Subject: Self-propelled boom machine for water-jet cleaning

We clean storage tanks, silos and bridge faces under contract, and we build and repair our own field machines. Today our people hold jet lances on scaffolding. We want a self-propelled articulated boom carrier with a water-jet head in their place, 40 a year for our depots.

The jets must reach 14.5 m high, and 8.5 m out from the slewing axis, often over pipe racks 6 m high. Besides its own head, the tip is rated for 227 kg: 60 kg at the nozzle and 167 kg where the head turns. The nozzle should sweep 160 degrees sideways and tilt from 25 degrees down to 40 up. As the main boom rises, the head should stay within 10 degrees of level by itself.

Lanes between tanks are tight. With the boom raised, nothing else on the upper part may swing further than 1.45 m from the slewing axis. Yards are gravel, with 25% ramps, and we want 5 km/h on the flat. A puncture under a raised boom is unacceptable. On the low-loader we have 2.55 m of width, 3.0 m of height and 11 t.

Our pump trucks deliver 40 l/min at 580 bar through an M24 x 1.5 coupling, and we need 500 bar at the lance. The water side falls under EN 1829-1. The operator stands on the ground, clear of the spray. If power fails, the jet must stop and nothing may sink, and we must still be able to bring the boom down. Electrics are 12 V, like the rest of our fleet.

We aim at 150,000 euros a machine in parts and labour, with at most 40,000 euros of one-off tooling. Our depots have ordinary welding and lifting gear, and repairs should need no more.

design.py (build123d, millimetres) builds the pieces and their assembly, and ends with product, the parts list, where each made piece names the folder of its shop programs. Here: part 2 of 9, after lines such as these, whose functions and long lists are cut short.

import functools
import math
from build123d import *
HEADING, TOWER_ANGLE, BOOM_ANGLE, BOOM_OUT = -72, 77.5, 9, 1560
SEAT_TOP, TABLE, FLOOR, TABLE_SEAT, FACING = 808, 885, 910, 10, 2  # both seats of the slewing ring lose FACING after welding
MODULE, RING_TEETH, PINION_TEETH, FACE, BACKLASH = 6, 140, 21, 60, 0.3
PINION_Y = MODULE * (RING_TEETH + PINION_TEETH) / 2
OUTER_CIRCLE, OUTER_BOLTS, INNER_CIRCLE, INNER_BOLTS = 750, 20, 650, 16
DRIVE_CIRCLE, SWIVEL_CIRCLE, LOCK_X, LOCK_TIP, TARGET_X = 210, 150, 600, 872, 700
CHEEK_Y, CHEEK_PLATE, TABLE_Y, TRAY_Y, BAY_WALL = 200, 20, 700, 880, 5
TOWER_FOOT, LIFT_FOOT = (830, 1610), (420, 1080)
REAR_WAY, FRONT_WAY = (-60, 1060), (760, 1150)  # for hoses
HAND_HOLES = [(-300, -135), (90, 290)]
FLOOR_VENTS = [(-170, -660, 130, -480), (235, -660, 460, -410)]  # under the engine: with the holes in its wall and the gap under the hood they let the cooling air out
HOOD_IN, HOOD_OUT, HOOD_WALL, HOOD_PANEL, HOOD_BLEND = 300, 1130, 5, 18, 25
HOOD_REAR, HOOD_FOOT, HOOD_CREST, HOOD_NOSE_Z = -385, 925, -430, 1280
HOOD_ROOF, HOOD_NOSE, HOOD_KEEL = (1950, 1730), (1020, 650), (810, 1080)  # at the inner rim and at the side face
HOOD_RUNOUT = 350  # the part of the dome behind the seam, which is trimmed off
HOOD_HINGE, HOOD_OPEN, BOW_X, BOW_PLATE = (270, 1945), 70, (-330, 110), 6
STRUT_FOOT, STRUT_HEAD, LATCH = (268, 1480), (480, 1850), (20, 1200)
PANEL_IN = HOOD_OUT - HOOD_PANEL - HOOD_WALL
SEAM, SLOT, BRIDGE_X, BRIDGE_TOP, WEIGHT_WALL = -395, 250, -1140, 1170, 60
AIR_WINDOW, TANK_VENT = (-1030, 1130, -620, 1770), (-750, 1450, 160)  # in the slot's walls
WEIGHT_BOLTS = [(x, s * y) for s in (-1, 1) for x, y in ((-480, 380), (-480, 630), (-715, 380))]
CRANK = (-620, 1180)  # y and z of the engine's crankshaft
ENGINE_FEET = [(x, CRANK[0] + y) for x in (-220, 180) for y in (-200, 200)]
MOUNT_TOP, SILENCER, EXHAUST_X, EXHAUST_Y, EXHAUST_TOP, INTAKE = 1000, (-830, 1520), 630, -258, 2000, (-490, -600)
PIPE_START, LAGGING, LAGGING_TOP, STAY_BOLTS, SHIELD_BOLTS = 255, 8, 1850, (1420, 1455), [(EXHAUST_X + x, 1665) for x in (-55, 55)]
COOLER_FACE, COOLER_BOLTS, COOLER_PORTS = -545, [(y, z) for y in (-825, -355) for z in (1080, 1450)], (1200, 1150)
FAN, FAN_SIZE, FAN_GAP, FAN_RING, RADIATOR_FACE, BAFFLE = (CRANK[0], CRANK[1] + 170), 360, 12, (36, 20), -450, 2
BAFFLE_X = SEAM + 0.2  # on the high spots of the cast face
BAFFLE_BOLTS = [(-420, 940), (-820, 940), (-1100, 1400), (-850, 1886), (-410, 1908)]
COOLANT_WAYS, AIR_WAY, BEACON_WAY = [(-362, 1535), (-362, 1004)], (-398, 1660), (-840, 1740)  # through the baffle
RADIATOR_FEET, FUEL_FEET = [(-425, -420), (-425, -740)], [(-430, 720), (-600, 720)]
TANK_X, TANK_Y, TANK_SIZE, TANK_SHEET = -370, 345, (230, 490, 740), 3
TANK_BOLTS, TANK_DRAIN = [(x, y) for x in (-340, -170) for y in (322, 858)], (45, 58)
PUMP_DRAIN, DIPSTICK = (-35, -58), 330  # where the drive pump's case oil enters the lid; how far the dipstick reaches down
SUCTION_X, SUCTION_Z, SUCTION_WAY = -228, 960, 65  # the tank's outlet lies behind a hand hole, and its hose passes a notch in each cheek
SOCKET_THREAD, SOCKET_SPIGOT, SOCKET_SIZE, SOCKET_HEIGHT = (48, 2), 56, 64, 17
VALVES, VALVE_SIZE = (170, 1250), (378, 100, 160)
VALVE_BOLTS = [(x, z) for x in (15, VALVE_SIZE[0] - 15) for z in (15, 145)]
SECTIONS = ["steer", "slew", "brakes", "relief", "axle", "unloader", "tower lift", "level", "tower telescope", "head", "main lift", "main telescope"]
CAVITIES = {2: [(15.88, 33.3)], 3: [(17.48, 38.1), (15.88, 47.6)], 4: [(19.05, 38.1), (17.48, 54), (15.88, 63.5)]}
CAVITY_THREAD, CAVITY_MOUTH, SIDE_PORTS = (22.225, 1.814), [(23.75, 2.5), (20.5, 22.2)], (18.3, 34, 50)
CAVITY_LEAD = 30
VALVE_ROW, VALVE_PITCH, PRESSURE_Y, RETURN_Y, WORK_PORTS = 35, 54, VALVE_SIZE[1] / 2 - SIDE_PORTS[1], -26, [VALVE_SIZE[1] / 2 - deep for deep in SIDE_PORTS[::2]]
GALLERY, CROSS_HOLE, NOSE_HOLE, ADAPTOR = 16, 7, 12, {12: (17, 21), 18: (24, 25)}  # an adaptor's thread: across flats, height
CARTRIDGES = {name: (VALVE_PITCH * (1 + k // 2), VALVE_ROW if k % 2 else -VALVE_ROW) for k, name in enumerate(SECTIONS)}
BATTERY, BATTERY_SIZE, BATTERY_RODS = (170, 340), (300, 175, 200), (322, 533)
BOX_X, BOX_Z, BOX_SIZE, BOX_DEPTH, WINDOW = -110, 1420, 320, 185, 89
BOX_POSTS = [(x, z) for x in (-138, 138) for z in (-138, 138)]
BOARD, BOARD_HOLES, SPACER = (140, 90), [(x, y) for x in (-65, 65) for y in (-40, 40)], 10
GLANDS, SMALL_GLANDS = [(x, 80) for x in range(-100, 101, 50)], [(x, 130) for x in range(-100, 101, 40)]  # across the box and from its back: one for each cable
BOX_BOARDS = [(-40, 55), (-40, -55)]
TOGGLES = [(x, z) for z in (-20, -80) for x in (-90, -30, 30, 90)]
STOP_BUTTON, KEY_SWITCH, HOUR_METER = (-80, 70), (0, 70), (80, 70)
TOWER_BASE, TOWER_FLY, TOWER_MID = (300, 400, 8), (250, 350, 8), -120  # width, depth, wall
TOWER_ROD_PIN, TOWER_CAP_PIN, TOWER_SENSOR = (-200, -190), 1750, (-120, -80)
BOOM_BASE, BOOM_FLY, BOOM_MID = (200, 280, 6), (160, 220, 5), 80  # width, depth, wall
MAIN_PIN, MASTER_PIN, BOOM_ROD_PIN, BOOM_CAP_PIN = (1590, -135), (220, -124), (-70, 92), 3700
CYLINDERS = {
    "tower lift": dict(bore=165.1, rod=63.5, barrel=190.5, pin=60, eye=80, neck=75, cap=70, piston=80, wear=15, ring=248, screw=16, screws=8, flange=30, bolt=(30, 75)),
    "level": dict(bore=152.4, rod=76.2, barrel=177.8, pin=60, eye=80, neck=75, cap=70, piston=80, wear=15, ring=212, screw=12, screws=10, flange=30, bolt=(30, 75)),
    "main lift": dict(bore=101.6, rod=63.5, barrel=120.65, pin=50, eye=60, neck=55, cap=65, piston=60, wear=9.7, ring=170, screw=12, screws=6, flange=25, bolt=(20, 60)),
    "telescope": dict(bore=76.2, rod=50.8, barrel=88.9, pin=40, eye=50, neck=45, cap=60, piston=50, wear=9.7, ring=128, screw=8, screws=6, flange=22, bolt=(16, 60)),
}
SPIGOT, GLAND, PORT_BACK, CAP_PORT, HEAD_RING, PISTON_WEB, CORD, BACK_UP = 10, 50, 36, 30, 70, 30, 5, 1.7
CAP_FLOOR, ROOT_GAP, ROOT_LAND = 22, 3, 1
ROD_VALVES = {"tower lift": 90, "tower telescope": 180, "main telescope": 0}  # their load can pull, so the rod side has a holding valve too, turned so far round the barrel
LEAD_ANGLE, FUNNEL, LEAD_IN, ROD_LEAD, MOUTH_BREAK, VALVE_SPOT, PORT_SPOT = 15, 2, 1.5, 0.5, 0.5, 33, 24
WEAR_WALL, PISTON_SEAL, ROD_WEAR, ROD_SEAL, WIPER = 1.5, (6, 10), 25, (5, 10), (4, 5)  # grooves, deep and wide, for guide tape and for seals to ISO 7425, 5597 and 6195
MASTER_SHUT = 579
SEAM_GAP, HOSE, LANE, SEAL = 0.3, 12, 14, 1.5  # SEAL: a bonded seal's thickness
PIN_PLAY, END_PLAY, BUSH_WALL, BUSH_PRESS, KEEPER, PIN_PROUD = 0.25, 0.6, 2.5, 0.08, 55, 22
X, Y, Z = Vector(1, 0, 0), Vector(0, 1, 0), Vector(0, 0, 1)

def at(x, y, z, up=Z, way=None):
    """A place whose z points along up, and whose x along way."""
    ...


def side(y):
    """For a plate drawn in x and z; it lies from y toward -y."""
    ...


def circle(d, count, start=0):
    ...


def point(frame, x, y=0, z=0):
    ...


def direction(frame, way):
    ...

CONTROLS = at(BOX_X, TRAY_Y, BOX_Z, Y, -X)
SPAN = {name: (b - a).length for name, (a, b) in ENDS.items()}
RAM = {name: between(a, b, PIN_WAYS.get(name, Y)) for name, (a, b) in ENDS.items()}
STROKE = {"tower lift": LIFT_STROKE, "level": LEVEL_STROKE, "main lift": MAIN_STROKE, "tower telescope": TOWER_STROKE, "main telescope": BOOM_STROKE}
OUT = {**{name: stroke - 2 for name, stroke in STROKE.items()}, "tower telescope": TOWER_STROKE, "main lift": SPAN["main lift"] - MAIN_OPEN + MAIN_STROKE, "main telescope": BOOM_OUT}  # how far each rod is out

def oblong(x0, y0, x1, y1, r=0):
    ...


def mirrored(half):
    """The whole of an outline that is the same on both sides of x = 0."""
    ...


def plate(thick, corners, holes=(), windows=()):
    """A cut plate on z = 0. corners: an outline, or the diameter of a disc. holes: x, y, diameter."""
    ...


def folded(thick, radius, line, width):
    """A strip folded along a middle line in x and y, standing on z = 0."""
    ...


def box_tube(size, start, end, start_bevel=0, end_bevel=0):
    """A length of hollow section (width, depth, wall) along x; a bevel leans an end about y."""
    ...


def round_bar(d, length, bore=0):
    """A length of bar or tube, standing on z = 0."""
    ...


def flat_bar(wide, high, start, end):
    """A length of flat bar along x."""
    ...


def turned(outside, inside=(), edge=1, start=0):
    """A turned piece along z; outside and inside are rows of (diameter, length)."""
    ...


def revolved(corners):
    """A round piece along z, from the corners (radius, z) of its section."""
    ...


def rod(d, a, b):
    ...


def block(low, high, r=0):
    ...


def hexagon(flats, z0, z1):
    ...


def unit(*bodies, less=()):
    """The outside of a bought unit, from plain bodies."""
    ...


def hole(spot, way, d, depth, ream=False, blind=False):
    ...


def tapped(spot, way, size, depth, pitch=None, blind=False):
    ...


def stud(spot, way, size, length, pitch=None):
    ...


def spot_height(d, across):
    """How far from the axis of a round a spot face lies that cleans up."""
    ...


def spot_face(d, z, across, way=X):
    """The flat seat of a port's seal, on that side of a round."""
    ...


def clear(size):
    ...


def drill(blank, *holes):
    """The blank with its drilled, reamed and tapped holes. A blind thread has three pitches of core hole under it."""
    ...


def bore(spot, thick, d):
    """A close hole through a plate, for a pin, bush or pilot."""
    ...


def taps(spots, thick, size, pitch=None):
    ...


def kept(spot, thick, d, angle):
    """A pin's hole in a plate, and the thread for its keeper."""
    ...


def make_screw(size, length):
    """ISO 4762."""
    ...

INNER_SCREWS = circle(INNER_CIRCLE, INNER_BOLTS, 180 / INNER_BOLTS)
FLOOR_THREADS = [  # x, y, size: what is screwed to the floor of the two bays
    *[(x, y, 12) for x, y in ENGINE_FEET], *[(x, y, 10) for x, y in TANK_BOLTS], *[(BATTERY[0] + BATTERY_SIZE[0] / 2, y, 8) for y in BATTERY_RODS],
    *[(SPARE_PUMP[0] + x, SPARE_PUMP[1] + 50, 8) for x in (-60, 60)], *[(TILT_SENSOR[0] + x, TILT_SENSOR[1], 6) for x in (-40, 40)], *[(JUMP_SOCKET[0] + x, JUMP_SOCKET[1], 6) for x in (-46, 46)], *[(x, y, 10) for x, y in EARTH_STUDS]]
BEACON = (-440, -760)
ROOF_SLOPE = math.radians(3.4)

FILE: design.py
def make_table_plate():
    """Slewing brings each screw of the outer ring under the access hole."""
    thick = FLOOR - TABLE
    half = [(-865, 215), (-550, TABLE_Y), (480, TABLE_Y, 60), (650, 310), (720, 240), (975, 240, 15)]
    holes = [(0, 0, 104), (-OUTER_CIRCLE / 2, 0, 40), *[(x, y, clear(16)) for x, y in INNER_SCREWS], *[(x, y, clear(20)) for x, y in WEIGHT_BOLTS]]
    return drill(plate(thick, half + [(x, -y, *r) for x, y, *r in reversed(half)], holes[:2], [oblong(*vent, 40) for vent in FLOOR_VENTS]), bore((0, PINION_Y), thick, 130),
                 *[hole((x, y, thick), -Z, d, thick) for x, y, d in holes[2:] + [(x, y, clear(10)) for x, y in circle(SWIVEL_CIRCLE, 3)]],
                 *taps([(x, y + PINION_Y) for x, y in circle(DRIVE_CIRCLE, 6)], thick, 12), *taps([(LOCK_X, 0)], thick, 36, 2), *taps([(TARGET_X, 0)], thick, 18, 1),
                 *[tapped((x, y, thick), -Z, size, thick) for x, y, size in FLOOR_THREADS if abs(y) < TABLE_Y])


def tray(s):
    corners = [(HOOD_REAR, s * TABLE_Y), (420, s * TABLE_Y), (260, s * TRAY_Y, 80), (HOOD_REAR, s * TRAY_Y)]
    return drill(plate(12, corners), *[tapped((x, y, 12), -Z, size, 12) for x, y, size in FLOOR_THREADS if s * y > TABLE_Y])


def make_engine_tray():
    return tray(-1)


def make_tank_tray():
    return tray(1)


def make_table_cheek():
    a, b, top = SUCTION_X - SUCTION_WAY / 2, SUCTION_X + SUCTION_WAY / 2, FLOOR + SUCTION_WAY
    corners = [(-840, FLOOR), (a, FLOOR), (a, top, 25), (b, top, 25), (b, FLOOR), (960, FLOOR), (1150, 1190, 80), (1150, 1310, 80), (990, 1730, 70), (690, 1730, 90), (250, 1330, 300), (-840, 1130, 40)]
    return drill(plate(CHEEK_PLATE, corners, [(*LIFT_FOOT, 110), (*REAR_WAY, 130), (*FRONT_WAY, 140)]), *kept(TOWER_FOOT, CHEEK_PLATE, 60, 0))


def make_table_front():
    return plate(15, oblong(-CHEEK_Y, FLOOR, CHEEK_Y, 1170))


def make_lift_foot():
    x, z = LIFT_FOOT
    return drill(plate(25, [(x - 68, FLOOR), (x + 140, FLOOR), (x + 66, z + 68, 66), (x - 68, z + 68, 66)]), *kept(LIFT_FOOT, 25, 60, -30))


def bay_wall(slots=(), holes=()):
    """It closes a bay toward the tower, and the hood's rim lies against it. A key reaches the slewing ring's screws behind it through two hand holes."""
    top = lambda x: round(min(1930, HOOD_NOSE_Z + (HOOD_ROOF[0] - HOOD_NOSE_Z) * (1 - (abs(x - HOOD_CREST) / (HOOD_NOSE[0] - HOOD_CREST)) ** 2.2) ** (1 / 2.2) + 8))
    notches = [(x + dx, z) for x, half, low in sorted([*((x, 6, 1835) for x in BOW_X), *slots], reverse=True) for dx, z in ((half, top(x + half)), (half, low), (-half, low), (-half, top(x - half)))]
    crown = sorted([*notches, *((x, top(x)) for x in (970, 890, 780, 480, 310, -60, HOOD_REAR))], key=lambda c: -c[0])
    return plate(BAY_WALL, [(HOOD_REAR, FLOOR), (640, FLOOR), (810, 965), (940, 1050), (1010, 1160), (1028, 1300), *crown], [(*REAR_WAY, 130), (*FRONT_WAY, 140), (*LIFT_FOOT, 110), *holes],
                 [[(BOW_X[1] + x, STRUT_FOOT[1] + z) for x, z in ((3.5, -15), (24, -15), (24, 210), (-6, 210), (-6, 32), (3.5, 32))], *[oblong(a, FLOOR + 20, b, FLOOR + 125, 20) for a, b in HAND_HOLES]])


def make_engine_wall():
    bolts = [(x, z, clear(8)) for x, z in (*SHIELD_BOLTS, *((EXHAUST_X, z) for z in STAY_BOLTS))]
    return bay_wall([(EXHAUST_X, 30 + LAGGING, SILENCER[1] - 30), (TOWER_FOOT[0], 36, TOWER_FOOT[1] - 36)], [*((x, 1650, 120) for x in (-200, -40, 280)), *bolts])


def make_tank_wall():
    return bay_wall(holes=[(VALVES[0] + x, VALVES[1] + z, clear(8)) for x, z in VALVE_BOLTS])


def make_grommet(d, wall=BAY_WALL):
    """It lines a hose way in a wall."""
    lip = d + min(14, d // 5)
    return turned([(lip, 3), (d, wall + 0.2), (lip, 3)], [(d - 10, wall + 6.2)], start=-3.1)


def make_hinge_lug():
    y, z = HOOD_HINGE
    return plate(BOW_PLATE, [(HOOD_IN - BAY_WALL, 1820), (HOOD_IN - BAY_WALL, 1915), (y + 16, z + 16, 14), (y - 18, z + 16, 14), (y - 18, 1880)], [(y, z, 12.2)])


def make_strut_lug():
    y, z = STRUT_FOOT
    return plate(BOW_PLATE, [(HOOD_IN - BAY_WALL, z - 50), (y - 16, z - 14, 14), (y - 16, z + 16, 14), (HOOD_IN - BAY_WALL, z + 30)], [(y, z, 12.2)])


def make_striker():
    y, z = PANEL_IN - 0.2, LATCH[1]
    return drill(folded(5, 6, [(810, FLOOR + 2.5), (870, FLOOR + 2.5), (y - 2.5, z - 50), (y - 2.5, z + 22)], 40), hole((y, z, 20), -X, clear(8), 5))


def make_weld_nut():
    """DIN 929."""
    return drill(hexagon(14, 0, 6.5), tapped((0, 0, 6.5), -Z, 8, 6.5))


def make_control_stand():
    spots = [(x + u, z + v) for x, z in BOX_BOARDS for u, v in BOARD_HOLES]
    return drill(plate(5, mirrored([(90, FLOOR - BOX_Z), (170, -170), (170, 170)])), *taps(spots, 5, 3), *taps([(95, -30), (95, 30)], 5, 5))


def make_control_box():
    holes = [hole((deep, y, -BOX_SIZE / 2), Z, size + 0.5, 3) for size, spots in ((20, GLANDS), (12, SMALL_GLANDS)) for y, deep in spots]
    return drill(box_tube((BOX_SIZE, BOX_SIZE, 3), 0, BOX_DEPTH), *holes)


def make_panel_post():
    return drill(round_bar(14, BOX_DEPTH), tapped((0, 0, BOX_DEPTH), -Z, 6, 14, blind=True))


def make_control_panel():
    half = BOX_SIZE / 2
    holes = [*[(x, z, clear(6)) for x, z in BOX_POSTS], *[(x, z, 12.4) for x, z in TOGGLES], *[(x, z, 22.4) for x, z in (STOP_BUTTON, KEY_SWITCH, HOUR_METER)]]
    return plate(3, oblong(-half, -half, half, half, 6), holes)


def panel_unit(d, back, front, *more):
    """A switch or meter with a threaded neck; z = 0 is the panel's face."""
    return drill(unit(turned([(d - 2, back), front], edge=0.5, start=-back), *more), stud((0, 0, 0), -Z, d, 12, 1))


@functools.cache
def make_panel_nut(d, pitch=1):
    return drill(hexagon(d + 5, 0, 4), tapped((0, 0, 4), -Z, d, 4, pitch))


def make_toggle_switch():
    return panel_unit(12, 30, (17, 3), rod(4, (0, 0, 1), (0, 4, 18)))


def make_stop_button():
    return panel_unit(22, 48, (30, 12), turned([(40, 12)], edge=3, start=11))


def make_key_switch():
    return panel_unit(22, 48, (30, 10), block((-1, -10, 9), (1, 10, 32)))


def make_hour_meter():
    return panel_unit(22, 38, (52, 14))


def make_contactor():
    return unit(block((-22, -20, 0), (22, 20, 55), 3), block((-10, -38, 0), (10, 38, 3)), less=[rod(clear(5), (0, y, 0), (0, y, 3)) for y in (-30, 30)])


def make_gland():
    return drill(unit(hexagon(24, 0, 8), turned([(22, 16)], edge=3, start=8), rod(19, (0, 0, -10), (0, 0, 0))), stud((0, 0, 0), -Z, 20, 10, 1.5), hole((0, 0, 24), -Z, 13, 34))


def make_small_gland():
    return drill(unit(hexagon(16, 0, 6), turned([(15, 14)], edge=2, start=6), rod(11, (0, 0, -9), (0, 0, 0))), stud((0, 0, 0), -Z, 12, 9, 1.5), hole((0, 0, 20), -Z, 6.5, 29))


def make_board():
    return plate(1.6, oblong(-BOARD[0] / 2, -BOARD[1] / 2, BOARD[0] / 2, BOARD[1] / 2), [(x, y, 3.2) for x, y in BOARD_HOLES])


@functools.cache
def make_board_spacer():
    return drill(hexagon(5.5, 0, SPACER), stud((0, 0, 0), -Z, 3, 5), tapped((0, 0, SPACER), -Z, 3, 7))


# ---- Counterweight and hoods ----
def roof_height(r):
    return 1915 + (985 - r) * math.tan(ROOF_SLOPE)


def weight_profile(wall):
    """Half a section through the tail: skirt, band, flank, crease and roof."""
    with BuildSketch(Plane.XZ) as profile:
        with BuildLine():
            if wall:
                rows = [(200, FLOOR + wall), (965, FLOOR + wall), (980, 875), (995, 875), (1055, 985), (1150, 1015), (1160, 1060), (1160, 1150), (1146, BRIDGE_TOP), (1133, 1715), (1178 - wall, 1725)]
            else:
                rows = [(200, FLOOR), (955, FLOOR), (960, 820), (1005, 820), (1085, 945), (1185, 975), (1214, 1050), (1218, BRIDGE_TOP), (1202, 1182), (1192, 1715), (1178, 1725)]
            Polyline((200, roof_height(200) - wall), *rows)
            RadiusArc(rows[-1], (985, roof_height(985) - wall), wall - 205)
            Line((985, roof_height(985) - wall), (200, roof_height(200) - wall))
        make_face()
    return profile.sketch


def weight_rooms(front):
    """The two hollows of the counterweight, as far forward as x = front."""
    with BuildPart() as rooms:
        revolve(weight_profile(WEIGHT_WALL), Axis.Z)
        Box(3000, 2 * (SLOT + WEIGHT_WALL), 5000, mode=Mode.SUBTRACT)
        with Locations((front, 0, 0)):
            Box(3000, 3000, 5000, align=(Align.MIN, Align.CENTER, Align.CENTER), mode=Mode.SUBTRACT)
    return rooms.part


def weight_body():
    with BuildPart() as body:
        revolve(weight_profile(0), Axis.Z)
        with Locations((SEAM, 0, 0)):
            Box(3000, 3000, 5000, align=(Align.MIN, Align.CENTER, Align.CENTER), mode=Mode.SUBTRACT)
    return body.part


def weight_slot(front):
    """The way that the tower lies down in, with the cooling air's inlet of 0.26 m2 into one hollow and a vent into the other."""
    (x, z, d), reach = TANK_VENT, SLOT + WEIGHT_WALL + 5
    return unit(block((BRIDGE_X, -SLOT, 780), (front, SLOT, 2000)), block((-1260, -SLOT, BRIDGE_TOP), (BRIDGE_X, SLOT, 2000)),
                plate(reach, oblong(*AIR_WINDOW, 80)).moved(side(0)), rod(d, (x, 0, z), (x, reach, z)))


def beacon_place():
    x, y = BEACON
    r = math.hypot(x, y)
    return at(x, y, roof_height(r), Vector(x / r * math.sin(ROOF_SLOPE), y / r * math.sin(ROOF_SLOPE), math.cos(ROOF_SLOPE)), Vector(-y, x, 0))


def make_counterweight():
    with BuildPart() as weight:
        add(weight_body())
        add(weight_slot(0), mode=Mode.SUBTRACT)
        add(weight_rooms(SEAM + 20), mode=Mode.SUBTRACT)
    return drill(weight.part, *[tapped((x, y, FLOOR), Z, 20, 35, blind=True) for x, y in WEIGHT_BOLTS],
                 *[tapped((x, y, FLOOR + WEIGHT_WALL), -Z, 10, 24, blind=True) for x, y in RADIATOR_FEET + FUEL_FEET],
                 *[tapped((SEAM, y, z), -X, 8, 18, blind=True) for y, z in BAFFLE_BOLTS],
                 hole((*INTAKE, roof_height(math.hypot(*INTAKE)) + 8), -Z, 80, WEIGHT_WALL + 14), tapped(beacon_place().position, -direction(beacon_place(), Z), 12, 24, blind=True),
                 hole(beacon_place().position, -direction(beacon_place(), Z), 8, WEIGHT_WALL + 6))


def hood_point(u, turn):
    """The hood's skin: u runs from 0 at the inner rim to 1 at the side face, turn runs round the side view."""
    full = max(1 - (0.992 * u) ** 3.6, 0) ** (1 / 3.6) if u > 0 else 1
    roof, nose, keel = (b + (a - b) * ((1 - lean) * (full - 0.37) / 0.63 + lean * (1 - u)) for (a, b), lean in ((HOOD_ROOF, 0.2), (HOOD_NOSE, 0.5), (HOOD_KEEL, 0.2)))
    c, s = math.cos(turn), math.sin(turn)
    long = nose - HOOD_CREST if c > 0 else HOOD_RUNOUT + (nose - HOOD_NOSE[1]) / 2
    high, power = (roof - HOOD_NOSE_Z, 2.2) if s > 0 else (HOOD_NOSE_Z - keel, 2.7)
    r = (abs(c) ** power + abs(s) ** power) ** (-1 / power)
    return Vector(HOOD_CREST + long * r * c, HOOD_IN + (HOOD_OUT - HOOD_IN) * u, HOOD_NOSE_Z + high * r * s)


def hood_ring(y, wall):
    """Points round the hood at y, a wall's thickness under the skin."""
    points = []
    for k in range(48):
        turn, u = math.radians(180 + 7.5 * k), (y - HOOD_IN) / (HOOD_OUT - HOOD_IN)
        for _ in range(6 if wall else 1):
            p = hood_point(u, turn)
            p -= (hood_point(u + 1e-5, turn) - p).cross(hood_point(u, turn + 1e-4) - hood_point(u, turn - 1e-4)).normalized() * wall
            u += (y - p.Y) / (HOOD_OUT - HOOD_IN)
        points.append(Vector(p.X, y, p.Z))
    return points


def ring_wire(points):
    """A smooth loop through the points, in six tangent arcs."""
    span = len(points) // 6
    points = [points[-1], *points, *points[:2]]
    return Wire([Edge.make_spline(points[k:k + span + 1], [(points[j + 1] - points[j - 1]) / 2 for j in (k, k + span)], parameters=list(range(span + 1)), scale=False)
                 for k in range(1, 6 * span, span)])


def panel_edge(wall):
    """The step down to the side panel, a wall's thickness under the skin: how far inward and how deep, along two blends."""
    slant = math.acos(1 - HOOD_PANEL / 2 / HOOD_BLEND)
    turns = [slant * k / 6 for k in range(1, 7)]
    upper = [((HOOD_BLEND - wall) * math.sin(a), HOOD_BLEND - (HOOD_BLEND - wall) * math.cos(a)) for a in turns]
    lower = [(2 * HOOD_BLEND * math.sin(slant) - (HOOD_BLEND + wall) * math.sin(a), HOOD_PANEL - HOOD_BLEND + (HOOD_BLEND + wall) * math.cos(a)) for a in turns[-2::-1]]
    return [(upper[0][0] - 5, upper[0][1] - 1), *upper, *lower, (lower[-1][0] + 2, HOOD_PANEL + wall)]


@functools.cache
def hood_dome(wall):
    """The dome that the left hood is trimmed from, with its sunk side panel."""
    first, last = HOOD_IN - 30, HOOD_OUT - wall
    dome = Solid.make_loft([ring_wire(hood_ring(first + (last - first) * math.sin(math.radians(5 * k)) / math.sin(math.radians(80)), wall)) for k in range(17)])
    rim = hood_ring(HOOD_OUT, 0)
    inward = [(rim[k - 47] - rim[k - 1]).cross(Y).normalized() for k in range(48)]
    rings = [[p + n * (step + 6) - Y * deep for p, n in zip(rim, inward)] for step, deep in panel_edge(wall)]
    return dome - Solid.make_loft([ring_wire(ring) for ring in rings])


@functools.cache
def hood_shell():
    with BuildPart() as hood:
        add(hood_dome(0))
        add(hood_dome(HOOD_WALL), mode=Mode.SUBTRACT)
        with Locations((HOOD_REAR, HOOD_IN + SEAM_GAP, HOOD_FOOT)):
            Box(2000, 2000, 2000, align=Align.MIN, mode=Mode.INTERSECT)
    return hood.part


def make_left_hood():
    """It has an opening for the stop button."""
    x, _, z = point(CONTROLS, *STOP_BUTTON)
    return drill(hood_shell(), hole((x, HOOD_OUT - HOOD_PANEL, z), -Y, WINDOW, HOOD_WALL + 1), hole((LATCH[0], HOOD_OUT - HOOD_PANEL, LATCH[1]), -Y, clear(8), HOOD_WALL + 1))


def make_right_hood():
    return drill(mirror(hood_shell(), Plane.XZ), hole((LATCH[0], HOOD_PANEL - HOOD_OUT, LATCH[1]), Y, clear(8), HOOD_WALL + 1))


def make_hood_bow():
    (y, z), foot = HOOD_HINGE, PANEL_IN - 3.2
    corners = [(y - 17, z + 16, 14), (y + 17, z + 16, 14), (y + 20, 1888), (700, 1858, 300), (950, 1790, 200), (1060, 1670, 200), (foot, 1560), (foot, 1260),
               (foot - 40, 1260), (foot - 40, 1552), (1026, 1648, 160), (932, 1754, 160), (695, 1815, 300), (y - 17, 1842, 30)]
    return plate(BOW_PLATE, corners, [(y, z, 12.2), (*STRUT_HEAD, 12.2)])


def make_bow_foot():
    return plate(3, oblong(-35, 1245, 35, 1575, 10))


def make_hood_screw():
    return drill(turned([(20, 6), (34, 10)], edge=2), stud((0, 0, 0), -Z, 8, 18))


def make_gas_spring_barrel():
    end = SPAN["left strut"] - 60
    return unit(rod(22, (0, -5, 0), (0, 5, 0)), rod(10, (0, 0, 8), (0, 0, 50)), rod(22, (0, 0, 45), (0, 0, end)), less=[rod(12, (0, -5, 0), (0, 5, 0)), rod(10.1, (0, 0, 52), (0, 0, end))])


def make_gas_spring_rod():
    return unit(rod(22, (0, -5, 0), (0, 5, 0)), rod(9.9, (0, 0, 55 - SPAN["left strut"]), (0, 0, -8)), less=[rod(12, (0, -5, 0), (0, 5, 0))])


# ---- Engine bay ----
def make_engine():
    """Three cylinders in line; the origin is on the crankshaft."""
    foot, fan, (y, z) = MOUNT_TOP - CRANK[1], FAN[1] - CRANK[1], (SILENCER[0] - CRANK[0], SILENCER[1] - CRANK[1])
    body = unit(block((-300, -135, -110), (260, 135, 290), 20), block((-260, -110, -225), (220, 110, -90), 25), block((-285, -100, 270), (245, 100, 375), 10), block((-270, -70, 360), (230, 70, 425), 20),
                rod(400, (255, 0, 0), (350, 0, 0)), rod(170, (-335, 0, 0), (-295, 0, 0)), rod(70, (-386, 0, fan), (-295, 0, fan)), rod(FAN_SIZE, (-388, 0, fan), (-356, 0, fan)),
                rod(130, (-290, -190, 130), (-130, -190, 130)), rod(110, (30, -180, 30), (260, -180, 30)), rod(90, (-60, 170, 20), (-60, 170, 170)), rod(70, (-240, 125, 300), (200, 125, 300)),
                block((-200, y - 40, z - 125), (110, -120, z - 95)), *[block((x - 35, -235, foot), (x + 35, 235, foot + 14)) for x in sorted({x for x, _ in ENGINE_FEET})],
                less=[rod(101.7, (335, 0, 0), (350, 0, 0)), *[rod(clear(12), (x, v - CRANK[0], foot), (x, v - CRANK[0], foot + 14)) for x, v in ENGINE_FEET]])
    return drill(body, *[tapped((350, v, 0), -X, 12, 30) for v in (-73, 73)], *[tapped((x, y, z - 95), -Z, 10, 25) for x in (-185, 95)])


def make_engine_mount():
    return drill(turned([(80, 5), (66, MOUNT_TOP - FLOOR - 10), (80, 5)]), stud((0, 0, 0), -Z, 12, 12), stud((0, 0, MOUNT_TOP - FLOOR), Z, 12, 30))


def make_pumps():
    """A drive pump with a gear pump on its back; flange and pilot are SAE B."""
    return unit(rod(101.6, (-12, 0, 0), (0, 0, 0)), block((0, -90, -58), (16, 90, 58)), block((14, -58, -80), (200, 58, 80), 14), block((60, -40, 70), (160, 40, 120), 5), block((195, -50, -55), (300, 50, 55), 18),
                less=[rod(clear(12), (0, y, 0), (16, y, 0)) for y in (-73, 73)])


def make_silencer():
    return unit(rod(170, (-165, 0, 0), (75, 0, 0)), rod(58, (75, 0, 0), (135, 0, 0)), rod(50, (-45, 60, -10), (-45, CRANK[0] - SILENCER[0] - 100.2, -10)), block((-200, -30, -95), (110, 30, -87)), block((-150, -25, -90), (60, 25, -70)),
                less=[rod(50.2, (95, 0, 0), (135, 0, 0)), rod(44, (0, 0, 0), (95, 0, 0)), *[rod(clear(10), (x, 0, -95), (x, 0, -87)) for x in (-185, 95)]])


EXHAUST_LINE = [(PIPE_START, *SILENCER), (EXHAUST_X, *SILENCER), (EXHAUST_X, EXHAUST_Y, SILENCER[1]), (EXHAUST_X, EXHAUST_Y, EXHAUST_TOP)]
EXHAUST_BEND = 125


def make_exhaust_pipe():
    with BuildPart() as pipe:
        with BuildLine() as path:
            FilletPolyline(*EXHAUST_LINE, radius=EXHAUST_BEND)
        with BuildSketch(Plane(EXHAUST_LINE[0], z_dir=X)):
            Circle(25)
            Circle(22.5, mode=Mode.SUBTRACT)
        sweep(path=path.line)
    return pipe.part


def make_exhaust_bellows():
    """It lets the engine shake on its mounts while the pipe stands still."""
    return turned([(50, 42), *[(64, 6), (56, 4)] * 11, (58, PIPE_START - 207)], [(44, PIPE_START - 95), (50.2, 40)], edge=0.5)


def make_exhaust_lagging():
    """From the bellows to above the hood, with a slit for the stay."""
    with BuildPart() as lagging:
        with BuildLine() as path:
            FilletPolyline((PIPE_START + 45, *SILENCER), *EXHAUST_LINE[1:3], (EXHAUST_X, EXHAUST_Y, LAGGING_TOP), radius=EXHAUST_BEND)
        with BuildSketch(Plane((PIPE_START + 45, *SILENCER), z_dir=X)):
            Circle(25 + LAGGING)
            Circle(25.1, mode=Mode.SUBTRACT)
        sweep(path=path.line)
        add(block((EXHAUST_X - 22, -455, SILENCER[1] - 50), (EXHAUST_X + 22, -HOOD_IN, SILENCER[1] - 21)), mode=Mode.SUBTRACT)
    return lagging.part


def make_pipe_stay():
    y, z = -HOOD_IN - 2.5, SILENCER[1] - 27.5
    return drill(folded(5, 6, [(y, STAY_BOLTS[0] - 20), (y, z), (-450, z)], 40), *[hole((y - 2.5, v, 20), X, clear(8), 5) for v in STAY_BOLTS])


def make_heat_shield():
    """It shuts the wall's slot between the stack and the hood's rim."""
    return plate(2, oblong(EXHAUST_X - 70, 1640, EXHAUST_X + 70, 1800, 10), [(x, z, clear(8)) for x, z in SHIELD_BOLTS])


def make_oil_cooler():
    """It lies ahead of the radiator, in the air that the engine's fan draws."""
    x = COOLER_FACE
    return unit(block((x - 62, -805, 1040), (x, -375, 1490), 4), block((x - 4, -837, 1060), (x, -343, 1470)), *[rod(26, (x - 35, -380, z), (x - 35, -311, z)) for z in COOLER_PORTS],
                less=[block((x - 62, -780, 1065), (x - 56, -400, 1465)), *[rod(clear(8), (x - 4, y, z), (x, y, z)) for y, z in COOLER_BOLTS]])


def make_radiator():
    low = FLOOR + WEIGHT_WALL
    core = unit(block((COOLER_FACE, -840, low), (RADIATOR_FACE, -340, 1560), 6), block((-470, -780, low), (-408, -380, low + 6)), rod(50, (-495, -400, 1555), (-495, -400, 1585)),
                less=[block((x, -810, 1030), (x + 8, -370, 1500)) for x in (COOLER_FACE, RADIATOR_FACE - 8)] + [rod(clear(10), (x, y, low), (x, y, low + 6)) for x, y in RADIATOR_FEET])
    return drill(core, *[tapped((-490, y, 1560), -Z, 8, 20) for y in (-780, -470)], *[tapped((COOLER_FACE, y, z), X, 8, 20) for y, z in COOLER_BOLTS])


FAN_OPENING, SHROUD_DEPTH = FAN_SIZE + 2 * FAN_GAP, BAFFLE_X - RADIATOR_FACE - 2
FAN_SCREWS = circle(FAN_OPENING + FAN_RING[0], 4, 45)
FAN_PLACE = at(BAFFLE_X + BAFFLE, *FAN, X)
SHROUD = [(-825, 1550), (-825, 1024), (-402, 1024), (-366, 1060), (-366, 1485), (-431, 1550)]  # round the core, clear of the coolant hoses


def make_baffle():
    """It shuts the mouth of the counterweight's hollow, so that the bay's hot air can't get back to the coolers. The oil hoses pass the notch."""
    edge, (upper, lower) = -HOOD_IN - 2, COOLER_PORTS
    corners = [(edge, 924), (-884, 924), (-888, 860, 10), (-925, 860, 10), (-995, 965), (-1098, 997, 20), (-1120, 1060), (-1110, 1715), (-1040, 1840, 100), (-910, 1900, 100), (edge, 1928),
               (edge, upper + 28), (-338, upper + 28, 12), (-338, lower - 16, 12), (edge, lower - 16)]
    ways = [(*FAN, FAN_OPENING), *[(*spot, 46) for spot in COOLANT_WAYS], (*AIR_WAY, 56), (*BEACON_WAY, 17)]
    return plate(BAFFLE, corners, ways + [(y, z, clear(8)) for y, z in BAFFLE_BOLTS + [(FAN[0] + u, FAN[1] + v) for u, v in FAN_SCREWS]])


def make_outer_shroud():
    """With the inner one it is stitched to the baffle, as a duct from the radiator's core to the fan."""
    (y, z), corner, (end, low) = SHROUD[:3]
    return folded(BAFFLE, 3, [(y, z - BAFFLE / 2), corner, (end - 40, low)], SHROUD_DEPTH)


def make_inner_shroud():
    (y, z), _, (start, low) = SHROUD[:3]
    return folded(BAFFLE, 3, [(start - 40, low), *SHROUD[2:], (y - BAFFLE / 2, z)], SHROUD_DEPTH)


def make_fan_ring():
    """Half of the ring in which the fan's tips run; the upper half goes on when the engine is in."""
    wide, thick = FAN_RING
    with BuildPart() as half:
        with BuildSketch():
            Circle(FAN_OPENING / 2 + wide)
            Circle(FAN_OPENING / 2, mode=Mode.SUBTRACT)
            with Locations((0, 0.5)):
                Rectangle(2 * FAN_OPENING, FAN_OPENING, align=(Align.CENTER, Align.MIN), mode=Mode.INTERSECT)
        extrude(amount=thick)
    return drill(half.part, *[hole((x, y, thick), -Z, clear(8), thick) for x, y in FAN_SCREWS[:2]])


def make_air_cleaner():
    x, y = INTAKE
    return unit(rod(160, (x, -760, 1650), (x, -490, 1650)), block((-520, -795, 1560), (-460, -455, 1566)), block((-515, -740, 1564), (-465, -510, 1590)), rod(84, (x, y, 1700), (x, y, 1780)),
                less=[rod(76, (x, y, 1740), (x, y, 1780)), *[rod(clear(8), (-490, v, 1560), (-490, v, 1566)) for v in (-780, -470)]])


def make_intake_stack():
    return round_bar(76, 420, 72)


def make_precleaner():
    return turned([(84, 50), (150, 30), (170, 110), (195, 25)], [(76, 40), (0, 175)], edge=3)


def make_beacon():
    return drill(turned([(76, 20), (66, 70)], edge=8), stud((0, 0, 0), -Z, 12, 18))


# ---- Tank bay ----
TANK_OUTLET = at(SUCTION_X - TANK_X - TANK_SIZE[0] / 2, -TANK_SIZE[1] / 2, SUCTION_Z - FLOOR - 6, -Y)
TANK_SOCKETS = [TANK_OUTLET, Rot(0, 0, 180) * TANK_OUTLET]  # one in each half: the pumps' outlet, and the drain


def make_tank_floor():
    (a, b, _), (x0, y0), (x1, y1) = TANK_SIZE, TANK_BOLTS[0], TANK_BOLTS[-1]
    return plate(6, oblong(TANK_X - 8, y0 - 14, TANK_X + a + 8, y1 + 14, 6), [(x, y, clear(10)) for x, y in TANK_BOLTS])


def make_tank_half():
    a, b, high = TANK_SIZE
    t = TANK_SHEET / 2
    wall = folded(TANK_SHEET, 4, [(a / 2 - TANK_SHEET, t - b / 2), (t - a / 2, t - b / 2), (t - a / 2, b / 2)], high)
    return drill(wall, hole(TANK_OUTLET.position, Y, SOCKET_SPIGOT + SEAM_GAP, TANK_SHEET))


def make_tank_socket():
    (size, pitch), length = SOCKET_THREAD, SOCKET_HEIGHT + TANK_SHEET
    return drill(turned([(SOCKET_SPIGOT, TANK_SHEET), (SOCKET_SIZE, SOCKET_HEIGHT)], start=-TANK_SHEET), tapped((0, 0, SOCKET_HEIGHT), -Z, size, length, pitch))


def make_suction_strainer():
    """It is short enough to come out through the hand hole."""
    size, pitch = SOCKET_THREAD
    return drill(unit(hexagon(55, 0, 12), rod(44, (0, 0, -90), (0, 0, 0))), stud((0, 0, 0), -Z, size, 16, pitch), hole((0, 0, 12), -Z, 38, 100))


def make_drain_plug():
    """DIN 908."""
    size, pitch = SOCKET_THREAD
    return drill(unit(rod(55, (0, 0, 0), (0, 0, 5)), less=[hexagon(24, 1, 5)]), stud((0, 0, 0), -Z, size, 16, pitch))


def make_tank_lid():
    a, b, _ = TANK_SIZE
    return drill(plate(6, oblong(-a / 2 - 6, -b / 2 - 6, a / 2 + 6, b / 2 + 6, 8)), *taps([*[(45, y) for y in (-150, 0, 130)], PUMP_DRAIN], 6, 33, 2), *taps([TANK_DRAIN], 6, 18, 1.5))


def tank_fitting(*rows, below, stem=28):
    return drill(unit(turned(list(rows), edge=2), rod(stem, (0, 0, -below), (0, 0, 0))), stud((0, 0, 0), -Z, 33, 12, 2))


def make_return_filter():
    return tank_fitting((70, 30), (95, 75), below=300)


def make_suction_pipe():
    return tank_fitting((45, 40), below=680)


def make_drain_pipe():
    """It ends under the lowest oil level."""
    return tank_fitting((45, 40), below=400)


def make_filler_cap():
    return tank_fitting((45, 20), (75, 35), below=DIPSTICK, stem=6)

def make_fuel_tank():
    low = FLOOR + WEIGHT_WALL
    return unit(block((-720, 320, low), (-405, 690, 1620), 25), block((-620, 650, low), (-410, 740, low + 8)), rod(70, (-460, 600, 1610), (-460, 600, 1670)),
                less=[rod(clear(10), (x, y, low), (x, y, low + 8)) for x, y in FUEL_FEET])


PUMP_PORT, SPARE_PORT, RETURN_PORT = (VALVE_SIZE[0], PRESSURE_Y, 0), (0, PRESSURE_Y, 0), (0, RETURN_Y, VALVE_ROW)
MOUTHS = [PUMP_PORT, SPARE_PORT, *[(x, RETURN_Y, z) for x in (0, VALVE_SIZE[0]) for z in (-VALVE_ROW, VALVE_ROW)]]
RISER = (2.5 * VALVE_PITCH, RETURN_Y, VALVE_SIZE[2] / 2)
PLUGS = [*[at(*spot, X if spot[0] else -X) for spot in MOUTHS if spot not in (PUMP_PORT, SPARE_PORT, RETURN_PORT)], Pos(RISER)]
PORT_COUNT = {name: {"relief": 0, "unloader": 0, "brakes": 1, "axle": 1, "level": 1}.get(name, 2) for name in SECTIONS}


def block_port(name, port):
    """A work port on the top or the underside, and the way out of it."""
    x, z = CARTRIDGES[name]
    return (x, WORK_PORTS[port], math.copysign(VALVE_SIZE[2] / 2, z)), Z * math.copysign(1, z)


WORK_MOUTHS = [block_port(name, port) for name in SECTIONS for port in range(PORT_COUNT[name])]
FEEDS = [((x, PRESSURE_Y if PORT_COUNT[name] else y, z), way) for name in SECTIONS for (x, y, z), way in [block_port(name, 0)]]
FEED_LINKS = [((CARTRIDGES[name][0], VALVE_SIZE[1] / 2, 0), Y) for name in SECTIONS if not PORT_COUNT[name]]  # a two-port cavity's feed lies ahead of the gallery


def cartridge_place(name):
    x, z = CARTRIDGES[name]
    return at(x, VALVE_SIZE[1] / 2, z, Y)


def cavity_steps(ports):
    """Radius and depth at which each lead-in of a cavity starts and ends."""
    rows = [(CAVITY_MOUTH[0][0] + 1, 0), *CAVITY_MOUTH, *CAVITIES[ports]]
    return [((big / 2, deep), (small / 2, deep + (big - small) / 2 / math.tan(math.radians(CAVITY_LEAD)))) for (big, deep), (small, _) in zip(rows, rows[1:])]


@functools.cache
def cavity(ports):
    """The room of a cartridge, below z = 0. Each seal passes the cross holes in a wider step, and is squeezed only by its own lead-in."""
    d, floor = CAVITIES[ports][-1]
    return revolved([(0, 0), *[(r, -deep) for step in cavity_steps(ports) for r, deep in step], (d / 2, -floor), (0, -floor)])


def make_valve_block():
    """The pressure gallery runs between the two rows and feeds each cavity by a plugged cross hole; the cavities' noses open into two tank galleries, which a riser joins."""
    (long, deep, high), (thread, pitch) = VALVE_SIZE, CAVITY_THREAD
    bar, rooms = flat_bar(deep, high, 0, long), [cavity(2 + PORT_COUNT[name]).moved(cartridge_place(name)) for name in SECTIONS]
    with BuildPart() as blank:
        add(bar)
        add(rooms, mode=Mode.SUBTRACT)
    blank.part.stock = bar.stock
    ways = [*[(spot, -X if spot[0] else X, GALLERY, long / 2 + 1, 18) for spot in MOUTHS], (RISER, -Z, GALLERY, high / 2 + VALVE_ROW, 18),
            *[(spot, -way, CROSS_HOLE, high / 2 - VALVE_ROW, 12) for spot, way in WORK_MOUTHS]]
    feeds = [*[(spot, -way, high / 2 - (6 if spot[1] == PRESSURE_Y else 0)) for spot, way in FEEDS], *[(spot, -way, SIDE_PORTS[1]) for spot, way in FEED_LINKS]]
    return drill(blank.part, *[hole((x, deep / 2, z - high / 2), -Y, clear(8), deep) for x, z in VALVE_BOLTS],
                 *[dict(h, milled=True) for x, z in CARTRIDGES.values() for h in (hole((x, deep / 2, z), -Y, NOSE_HOLE, deep / 2 - RETURN_Y), tapped((x, deep / 2, z), -Y, thread, 16, pitch))],
                 *[h for spot, way, d, depth, size in ways for h in (hole(spot, way, d, depth, blind=True), tapped(spot, way, size, 15, 1.5, blind=True))],
                 *[h for spot, way, depth in feeds for h in (hole(spot, way, CROSS_HOLE, depth, blind=True), tapped(spot, way, 8, 10, 1, blind=True))])


def cartridge(ports, *top):
    """A sealed land sits in each step of its cavity, and the ports lie in the necks between them."""
    rows, end = [], 0
    for (d, floor), (_, (_, seat)) in zip(CAVITIES[ports], cavity_steps(ports)[2:]):
        start, stop = math.floor(seat), min(math.floor(seat) + 6, math.floor(floor) - 1)
        rows, end = [(d - 0.05, stop - start), (13, start - end), *rows], stop
    return drill(unit(hexagon(27, 0, 10), turned(rows, edge=0.5, start=-end), *top), stud((0, 0, 0), -Z, CAVITY_THREAD[0], 13, CAVITY_THREAD[1]))


def make_cartridge_valve(ports=4):
    return cartridge(ports, rod(44, (0, 0, 10), (0, 0, 58)), rod(16, (0, 0, 58), (0, 0, 62)), rod(44, (0, 0, 62), (0, 0, 110)), hexagon(19, 110, 118))


def make_unloader_valve():
    return cartridge(2, rod(44, (0, 0, 10), (0, 0, 110)), hexagon(19, 110, 118))


def make_release_valve():
    return cartridge(3, rod(44, (0, 0, 10), (0, 0, 58)), hexagon(19, 58, 66))


@functools.cache
def make_adaptor(size):
    """ISO 9974-2, with its soft seal under the hexagon."""
    flats, high = ADAPTOR[size]
    return drill(unit(hexagon(flats, 0, 8), rod(size + 2, (0, 0, 8), (0, 0, high))), stud((0, 0, 0), -Z, size, 12, 1.5), hole((0, 0, high), -Z, size - 6, high + 12))


def make_relief_valve():
    return cartridge(2, rod(24, (0, 0, 10), (0, 0, 50)), hexagon(17, 50, 58), rod(10, (0, 0, 58), (0, 0, 70)))


def make_block_plug():
    """DIN 908."""
    return drill(unit(rod(23, (0, 0, 0), (0, 0, 4)), less=[hexagon(8, 1, 4)]), stud((0, 0, 0), -Z, 18, 12, 1.5))


def make_battery():
    a, b, high = BATTERY_SIZE
    return unit(block((0, 0, 0), (a, b, high), 4), *[rod(18, (x, 30, high - 2), (x, 30, high + 18)) for x in (30, a - 30)])


def make_terminal_fuses():
    return unit(block((-16, -14, 0), (80, 14, 14), 2), *[block((x - 10, -10, 13), (x + 10, 10, 32), 2) for x in (36, 64)], less=[rod(18, (0, 0, 0), (0, 0, 14))])


def make_battery_frame():
    (x, y), (a, b, _) = BATTERY, BATTERY_SIZE
    return plate(6, oblong(x - 12, y - 10, x + a + 12, y + b + 10, 6), windows=[oblong(x - 0.3, y - 0.3, x + a + 0.3, y + b + 0.3, 2)])


def make_battery_bar():
    return plate(5, oblong(-20, BATTERY_RODS[0] - 15, 20, BATTERY_RODS[1] + 15, 5), [(0, y, clear(8)) for y in BATTERY_RODS])


def make_battery_rod():
    return unit(rod(8, (0, 0, -240), (0, 0, 0)))


def make_spare_pump():
    return unit(rod(110, (-130, -15, 66), (40, -15, 66)), block((35, -55, 20), (125, 25, 105), 8), block((-80, -50, 0), (80, 64, 6)), block((-60, -40, 4), (30, 10, 30)), less=[rod(clear(8), (x, 50, 0), (x, 50, 6)) for x in (-60, 60)])


def make_tilt_sensor():
    return unit(rod(56, (0, 0, 0), (0, 0, 45)), block((-50, -12, 0), (50, 12, 4)), less=[rod(clear(6), (x, 0, 0), (x, 0, 4)) for x in (-40, 40)])


def make_jump_socket():
    """The lead from a truck's battery plugs into its outer end."""
    return unit(block((-36, -52, 0), (36, 52, 36), 2), block((-56, -12, 0), (56, 12, 4)),
                less=[*[block((x - 10, 20, 8), (x + 10, 52, 28)) for x in (-16, 16)], *[rod(clear(6), (x, 0, 0), (x, 0, 4)) for x in (-46, 46)]])


PINION = Pos(0, PINION_Y, 0) * Rot(0, 0, -90 + 180 / PINION_TEETH - (90 - HEADING) % (360 / RING_TEETH) * -RING_TEETH / PINION_TEETH)
TANK = Pos(TANK_X + TANK_SIZE[0] / 2, TANK_Y + TANK_SIZE[1] / 2, FLOOR + 6)
VALVE_BLOCK = Pos(VALVES[0], HOOD_IN + VALVE_SIZE[1] / 2, VALVES[1] + VALVE_SIZE[2] / 2)


def hand(s, x, thick=BOW_PLATE):
    """For a plate drawn in y and z on the left side, centred on x; s = -1 turns it round to the right side."""
    return at(x - s * thick / 2, 0, 0, X * s, Y * s)


# ================================ Boom cylinders inside ================================
def sizes(name):
    return CYLINDERS["telescope" if "telescope" in name else name]


def barrel_start(name):
    return sizes(name)["neck"] + sizes(name)["cap"]


def barrel_end(name):
    return barrel_start(name) + SPIGOT + STROKE[name] + sizes(name)["piston"] + GLAND


def piston_start(name):
    return barrel_start(name) + SPIGOT + OUT[name]


def head_seat(name):
    return sizes(name)["bore"] + 2 * FUNNEL


def head_screws(name):
    c = sizes(name)
    return circle(round((c["ring"] + head_seat(name)) / 2), c["screws"], 180 / c["screws"])


def lead(depth):
    """The length of a lead-in that a seal slides over."""
    return round(depth / math.tan(math.radians(LEAD_ANGLE)), 1)


def valve_place(name):
    return at(spot_height(sizes(name)["barrel"], VALVE_SPOT), 0, sizes(name)["neck"] + CAP_PORT, X)


def ring_place(name):
    return Rot(0, 0, ROD_VALVES.get(name, 0)) * Pos(0, 0, barrel_end(name) - HEAD_RING)


def port_place(name):
    return ring_place(name) * at(spot_height(sizes(name)["ring"], VALVE_SPOT if name in ROD_VALVES else PORT_SPOT), 0, HEAD_RING - PORT_BACK, X)


TRIM_PLACE = RAM["level"] * Rot(0, 0, 90) * valve_place("level")


@functools.cache
def make_eye(name):
    """It stands on y = -neck."""
    c = sizes(name)
    r = c["pin"] + 2
    return drill(plate(c["eye"], mirrored([(r * 0.62, -c["neck"]), (r, -r * 0.4), (r, r, r - 1)])), bore((0, 0), c["eye"], c["pin"] + 2 * BUSH_WALL))


@functools.cache
def make_cap(name):
    """The pocket takes the head of the piston's screw, and the ports open into it; the level cylinder has a second one, for its trim valve.
    The barrel is welded through its whole wall into a 45 degree groove: a narrow land sets the root gap and melts in, and the spigot backs the root."""
    c = sizes(name)
    wide, root, end = 50 if c["bolt"][0] > 20 else 40, c["bore"] / 2 + ROOT_LAND, c["cap"] - ROOT_GAP
    stepped = turned([(c["barrel"], end), (2 * root, ROOT_GAP), (c["bore"] - 0.5, SPIGOT)], [(0, CAP_FLOOR), (wide, c["cap"] + SPIGOT - CAP_FLOOR)])
    bevel = c["barrel"] / 2 - root
    flank = revolved([(root, end), (root + bevel + 1, end), (root + bevel + 1, end - bevel - 1)])
    with BuildPart() as blank:
        add(stepped)
        add(flank, mode=Mode.SUBTRACT)
    blank.part.rows, blank.part.bevel = stepped.rows, bevel
    x = spot_height(c["barrel"], VALVE_SPOT)
    return drill(blank.part, *[h for way in ((X, Y) if name == "level" else (X,)) for h in (
        spot_face(c["barrel"], CAP_PORT, VALVE_SPOT, way), tapped(way * x + Z * CAP_PORT, -way, 20, 14, 1.5, blind=True), hole(way * x + Z * CAP_PORT, -way, 12, x - 14, blind=True))])


def make_barrel(name):
    """A length of honed tube; its mouth is broken, so that no edge stands in the way of the piston's seal."""
    c, length = sizes(name), barrel_end(name) - GLAND - barrel_start(name)
    tube = round_bar(c["barrel"], length, c["bore"])
    with BuildPart() as barrel:
        add(tube)
        chamfer(barrel.edges().group_by(Axis.Z)[-1].sort_by(SortBy.RADIUS)[0], MOUTH_BREAK)
    barrel.part.blank = tube
    return barrel.part


def steady(fly, rise, pilots):
    """It is welded on a telescope cylinder's barrel, which travels with the fly, and props it on all four walls, so that only the rod is a free column.
    x points down; rise is the barrel's height over the fly's middle, and the pilot lines pass at x = pilots."""
    low, high = (fly[1] / 2 - fly[2] - 1.5 + s * rise for s in (1, -1))
    wide = fly[0] / 2 - fly[2] - 1.5
    half = [(low - 9, 15), (low, 15), (low, 40, 6), (40, 40), (25, wide, 6), (-25, wide, 6), (-40, 40), (-high, 40, 6), (-high, 15), (9 - high, 15)]
    return plate(10, half + [(x, -y, *r) for x, y, *r in reversed(half)], [(0, 0, CYLINDERS["telescope"]["barrel"] + SEAM_GAP), *[(pilots, y, 10) for y in (-26, 26)]])


def make_barrel_steady():
    return steady(BOOM_FLY, BOOM_ROD_PIN[1] - BOOM_MID, 52)


def make_tower_steady():
    """With it the cylinder buckles at about 340 kN fully out, 3.6 times its push at the relief setting."""
    return steady(TOWER_FLY, TOWER_ROD_PIN[1] - TOWER_MID, -52)


@functools.cache
def make_head_ring(name):
    """The barrel ends in its socket, which the weld all round seals. Port and head seat lie in the solid ring; the piston's seal passes clear of the port, and a funnel leads it into the bore."""
    c, socket, seat = sizes(name), HEAD_RING - GLAND, head_seat(name) / 2
    face, z = VALVE_SPOT if name in ROD_VALVES else PORT_SPOT, HEAD_RING - PORT_BACK
    r, tube, x = c["ring"] / 2, c["barrel"] / 2 + 0.1, spot_height(c["ring"], face)
    port = [tapped((x, 0, z), -X, 20, 14, 1.5, blind=True), hole((x, 0, z), -X, 12, x - c["bore"] / 2)] if name in ROD_VALVES else [tapped((x, 0, z), -X, 14, x - c["bore"] / 2, 1.5)]
    blank = revolved([(r - 1, 0), (r, 1), (r, HEAD_RING - 1), (r - 1, HEAD_RING), (seat + LEAD_IN, HEAD_RING), (seat, HEAD_RING - lead(LEAD_IN)), (seat, socket + lead(FUNNEL)),
                      (c["bore"] / 2, socket), (tube, socket), (tube, 1), (tube + 1, 0)])
    return drill(blank, *[tapped((u, v, HEAD_RING), -Z, c["screw"], 2 * c["screw"], blind=True) for u, v in head_screws(name)], spot_face(c["ring"], z, face), *port)


def groove(d, way):
    """An O-ring's groove in a round of diameter d, which squeezes the cord by a fifth; way is -1 outside, 1 inside."""
    return d + way * 1.6 * CORD, 1.3 * CORD


def head_grooves(name):
    """Where the grooves of a head start: wear ring, rod seal and wiper inside, O-ring outside."""
    return 6, ROD_WEAR + 14, GLAND + sizes(name)["flange"] - WIPER[1] - 3, 30


def piston_grooves(name):
    """Where the grooves of a piston start: wear ring, seal, wear ring."""
    c = sizes(name)
    return 4, (c["piston"] - PISTON_SEAL[1]) / 2, c["piston"] - 4 - c["wear"]


def in_head(name, k):
    return RAM[name] * Pos(0, 0, barrel_end(name) - GLAND + head_grooves(name)[k])


def on_piston(name, k):
    return RAM[name] * Pos(0, 0, piston_start(name) + piston_grooves(name)[k])


def grooved(d, length, *grooves):
    """Rows for a round of diameter d with grooves (start, diameter, width)."""
    rows, z = [], 0
    for start, floor, wide in grooves:
        rows, z = [*rows, (d, start - z), (floor, wide)], start + wide
    return [*rows, (d, length - z)]


@functools.cache
def make_gland_head(name):
    """The rod runs in a wear ring, and touches no metal."""
    c, (wear, seal, wiper, ring), nose = sizes(name), head_grooves(name), 18
    d, (floor, wide) = c["rod"], groove(head_seat(name), -1)
    outside = [(c["bore"] - 12, nose), *grooved(head_seat(name) - 0.15, GLAND - nose, (ring - nose, floor, wide + BACK_UP)), (c["ring"], c["flange"])]
    inside = grooved(d + 0.5, GLAND + c["flange"], (wear, d + 2 * WEAR_WALL, ROD_WEAR), (seal, d + 2 * ROD_SEAL[0], ROD_SEAL[1]), (wiper, d + 2 * WIPER[0], WIPER[1]))
    return drill(turned(outside, inside), *[hole((x, y, GLAND + c["flange"]), -Z, clear(c["screw"]), c["flange"]) for x, y in head_screws(name)])


@functools.cache
def make_piston(name):
    """It runs on two wear rings with its seal between them; an O-ring seals it on the rod."""
    c, (first, middle, last) = sizes(name), piston_grooves(name)
    d, seal, socket = c["bore"], groove(c["rod"], 1), c["rod"] + 0.1
    outside = grooved(d - 0.6, c["piston"], (first, d - 2 * WEAR_WALL, c["wear"]), (middle, d - 2 * PISTON_SEAL[0], PISTON_SEAL[1]), (last, d - 2 * WEAR_WALL, c["wear"]))
    return turned(outside, [(clear(c["bolt"][0]), PISTON_WEB), (socket, 8), seal, (socket, c["piston"] - PISTON_WEB - 8 - seal[1])])


def split_ring(outside, inside, low, high, gap=2):
    return unit(round_bar(outside, high - low, inside).moved(Pos(0, 0, low)), less=[block((-outside, -gap / 2, low), (0, gap / 2, high))])


# Each seal and ring stands on the near flank of its groove.
@functools.cache
def make_piston_wear_ring(d, wide):
    return split_ring(d - 0.08, d - 2 * WEAR_WALL, 0.1, wide - 0.1)


@functools.cache
def make_rod_wear_ring(d):
    return split_ring(d + 2 * WEAR_WALL, d + 0.08, 0.1, ROD_WEAR - 0.1)


@functools.cache
def make_back_up_ring(d):
    floor, wide = groove(d, -1)
    return split_ring(d - 0.1, floor, wide, wide + BACK_UP)


@functools.cache
def make_piston_seal(d):
    """A T-seal with its two back-up rings."""
    r, (deep, wide) = d / 2, PISTON_SEAL
    half = [(r - deep, 0.5), (r - 0.15, 0.5), (r - 0.15, 3), (r + 0.6, 4)]
    return revolved(half + [(x, wide - z) for x, z in reversed(half)])


@functools.cache
def make_rod_seal(d):
    """A U-cup, open toward the oil."""
    r, (deep, wide) = d / 2, ROD_SEAL
    return revolved([(r - 0.6, 0.5), (r + 1.2, 0.5), (r + deep / 2, 5), (r + deep - 1.5, 0.5), (r + deep, 0.5), (r + deep, wide), (r + 0.1, wide), (r + 0.1, 5)])


@functools.cache
def make_wiper(d):
    r, (deep, wide) = d / 2, WIPER
    return revolved([(r + 1, 0.2), (r + deep, 0.2), (r + deep, wide), (r - 0.4, wide), (r - 0.4, wide - 1)])


def make_piston_rod(name):
    """Its inner end is ground to a lead-in, and enters the head from outside, so that it meets the rod seal heel first."""
    c = sizes(name)
    size, length = c["bolt"]
    bar, r = round_bar(c["rod"], SPAN[name] - c["neck"] - piston_start(name) - PISTON_WEB), c["rod"] / 2
    with BuildPart() as blank:
        add(bar)
        add(revolved([(r - ROD_LEAD, 0), (r + ROD_LEAD, 0), (r + ROD_LEAD, 2 * lead(ROD_LEAD))]), mode=Mode.SUBTRACT)
    blank.part.stock = bar.stock
    return drill(blank.part, tapped((0, 0, 0), Z, size, length - PISTON_WEB + 6, 2 if size > 20 else None, blind=True))


@functools.cache
def make_piston_screw():
    size, length = CYLINDERS["level"]["bolt"]
    return drill(make_screw(size, length), stud((0, 0, -length), Z, size, length - 10, 2))


@functools.cache
def make_holding_valve():
    return drill(unit(hexagon(27, 0, 10), block((-16, -16, 10), (16, 16, 44), 2)), stud((0, 0, 0), -Z, 20, 12 + SEAL, 1.5))


def make_trim_valve():
    return drill(unit(hexagon(27, 0, 10), block((-16, -16, 10), (16, 16, 32), 2), rod(34, (0, 0, 32), (0, 0, 68))), stud((0, 0, 0), -Z, 20, 12 + SEAL, 1.5))


@functools.cache
def make_water_fitting():
    return drill(unit(hexagon(22, 0, 10), rod(16, (0, 0, 10), (0, 0, 22))), stud((0, 0, 0), -Z, 14, 12 + SEAL, 1.5), hole((0, 0, 22), -Z, 7, 34 + SEAL))


@functools.cache
def make_port_fitting():
    return drill(unit(hexagon(19, 0, 7), block((-9, -9, 7), (9, 9, 22), 2)), stud((0, 0, 0), -Z, 14, 12 + SEAL, 1.5))


def eye_places(name):
    c = sizes(name)
    return [at(0, -c["eye"] / 2, 0, Y), at(0, c["eye"] / 2, SPAN[name], -Y)]


MASTER_PORTS = [at(-101.6 / 2 - 14, 0, z, -X) for z in (72, MASTER_SHUT - 87)]
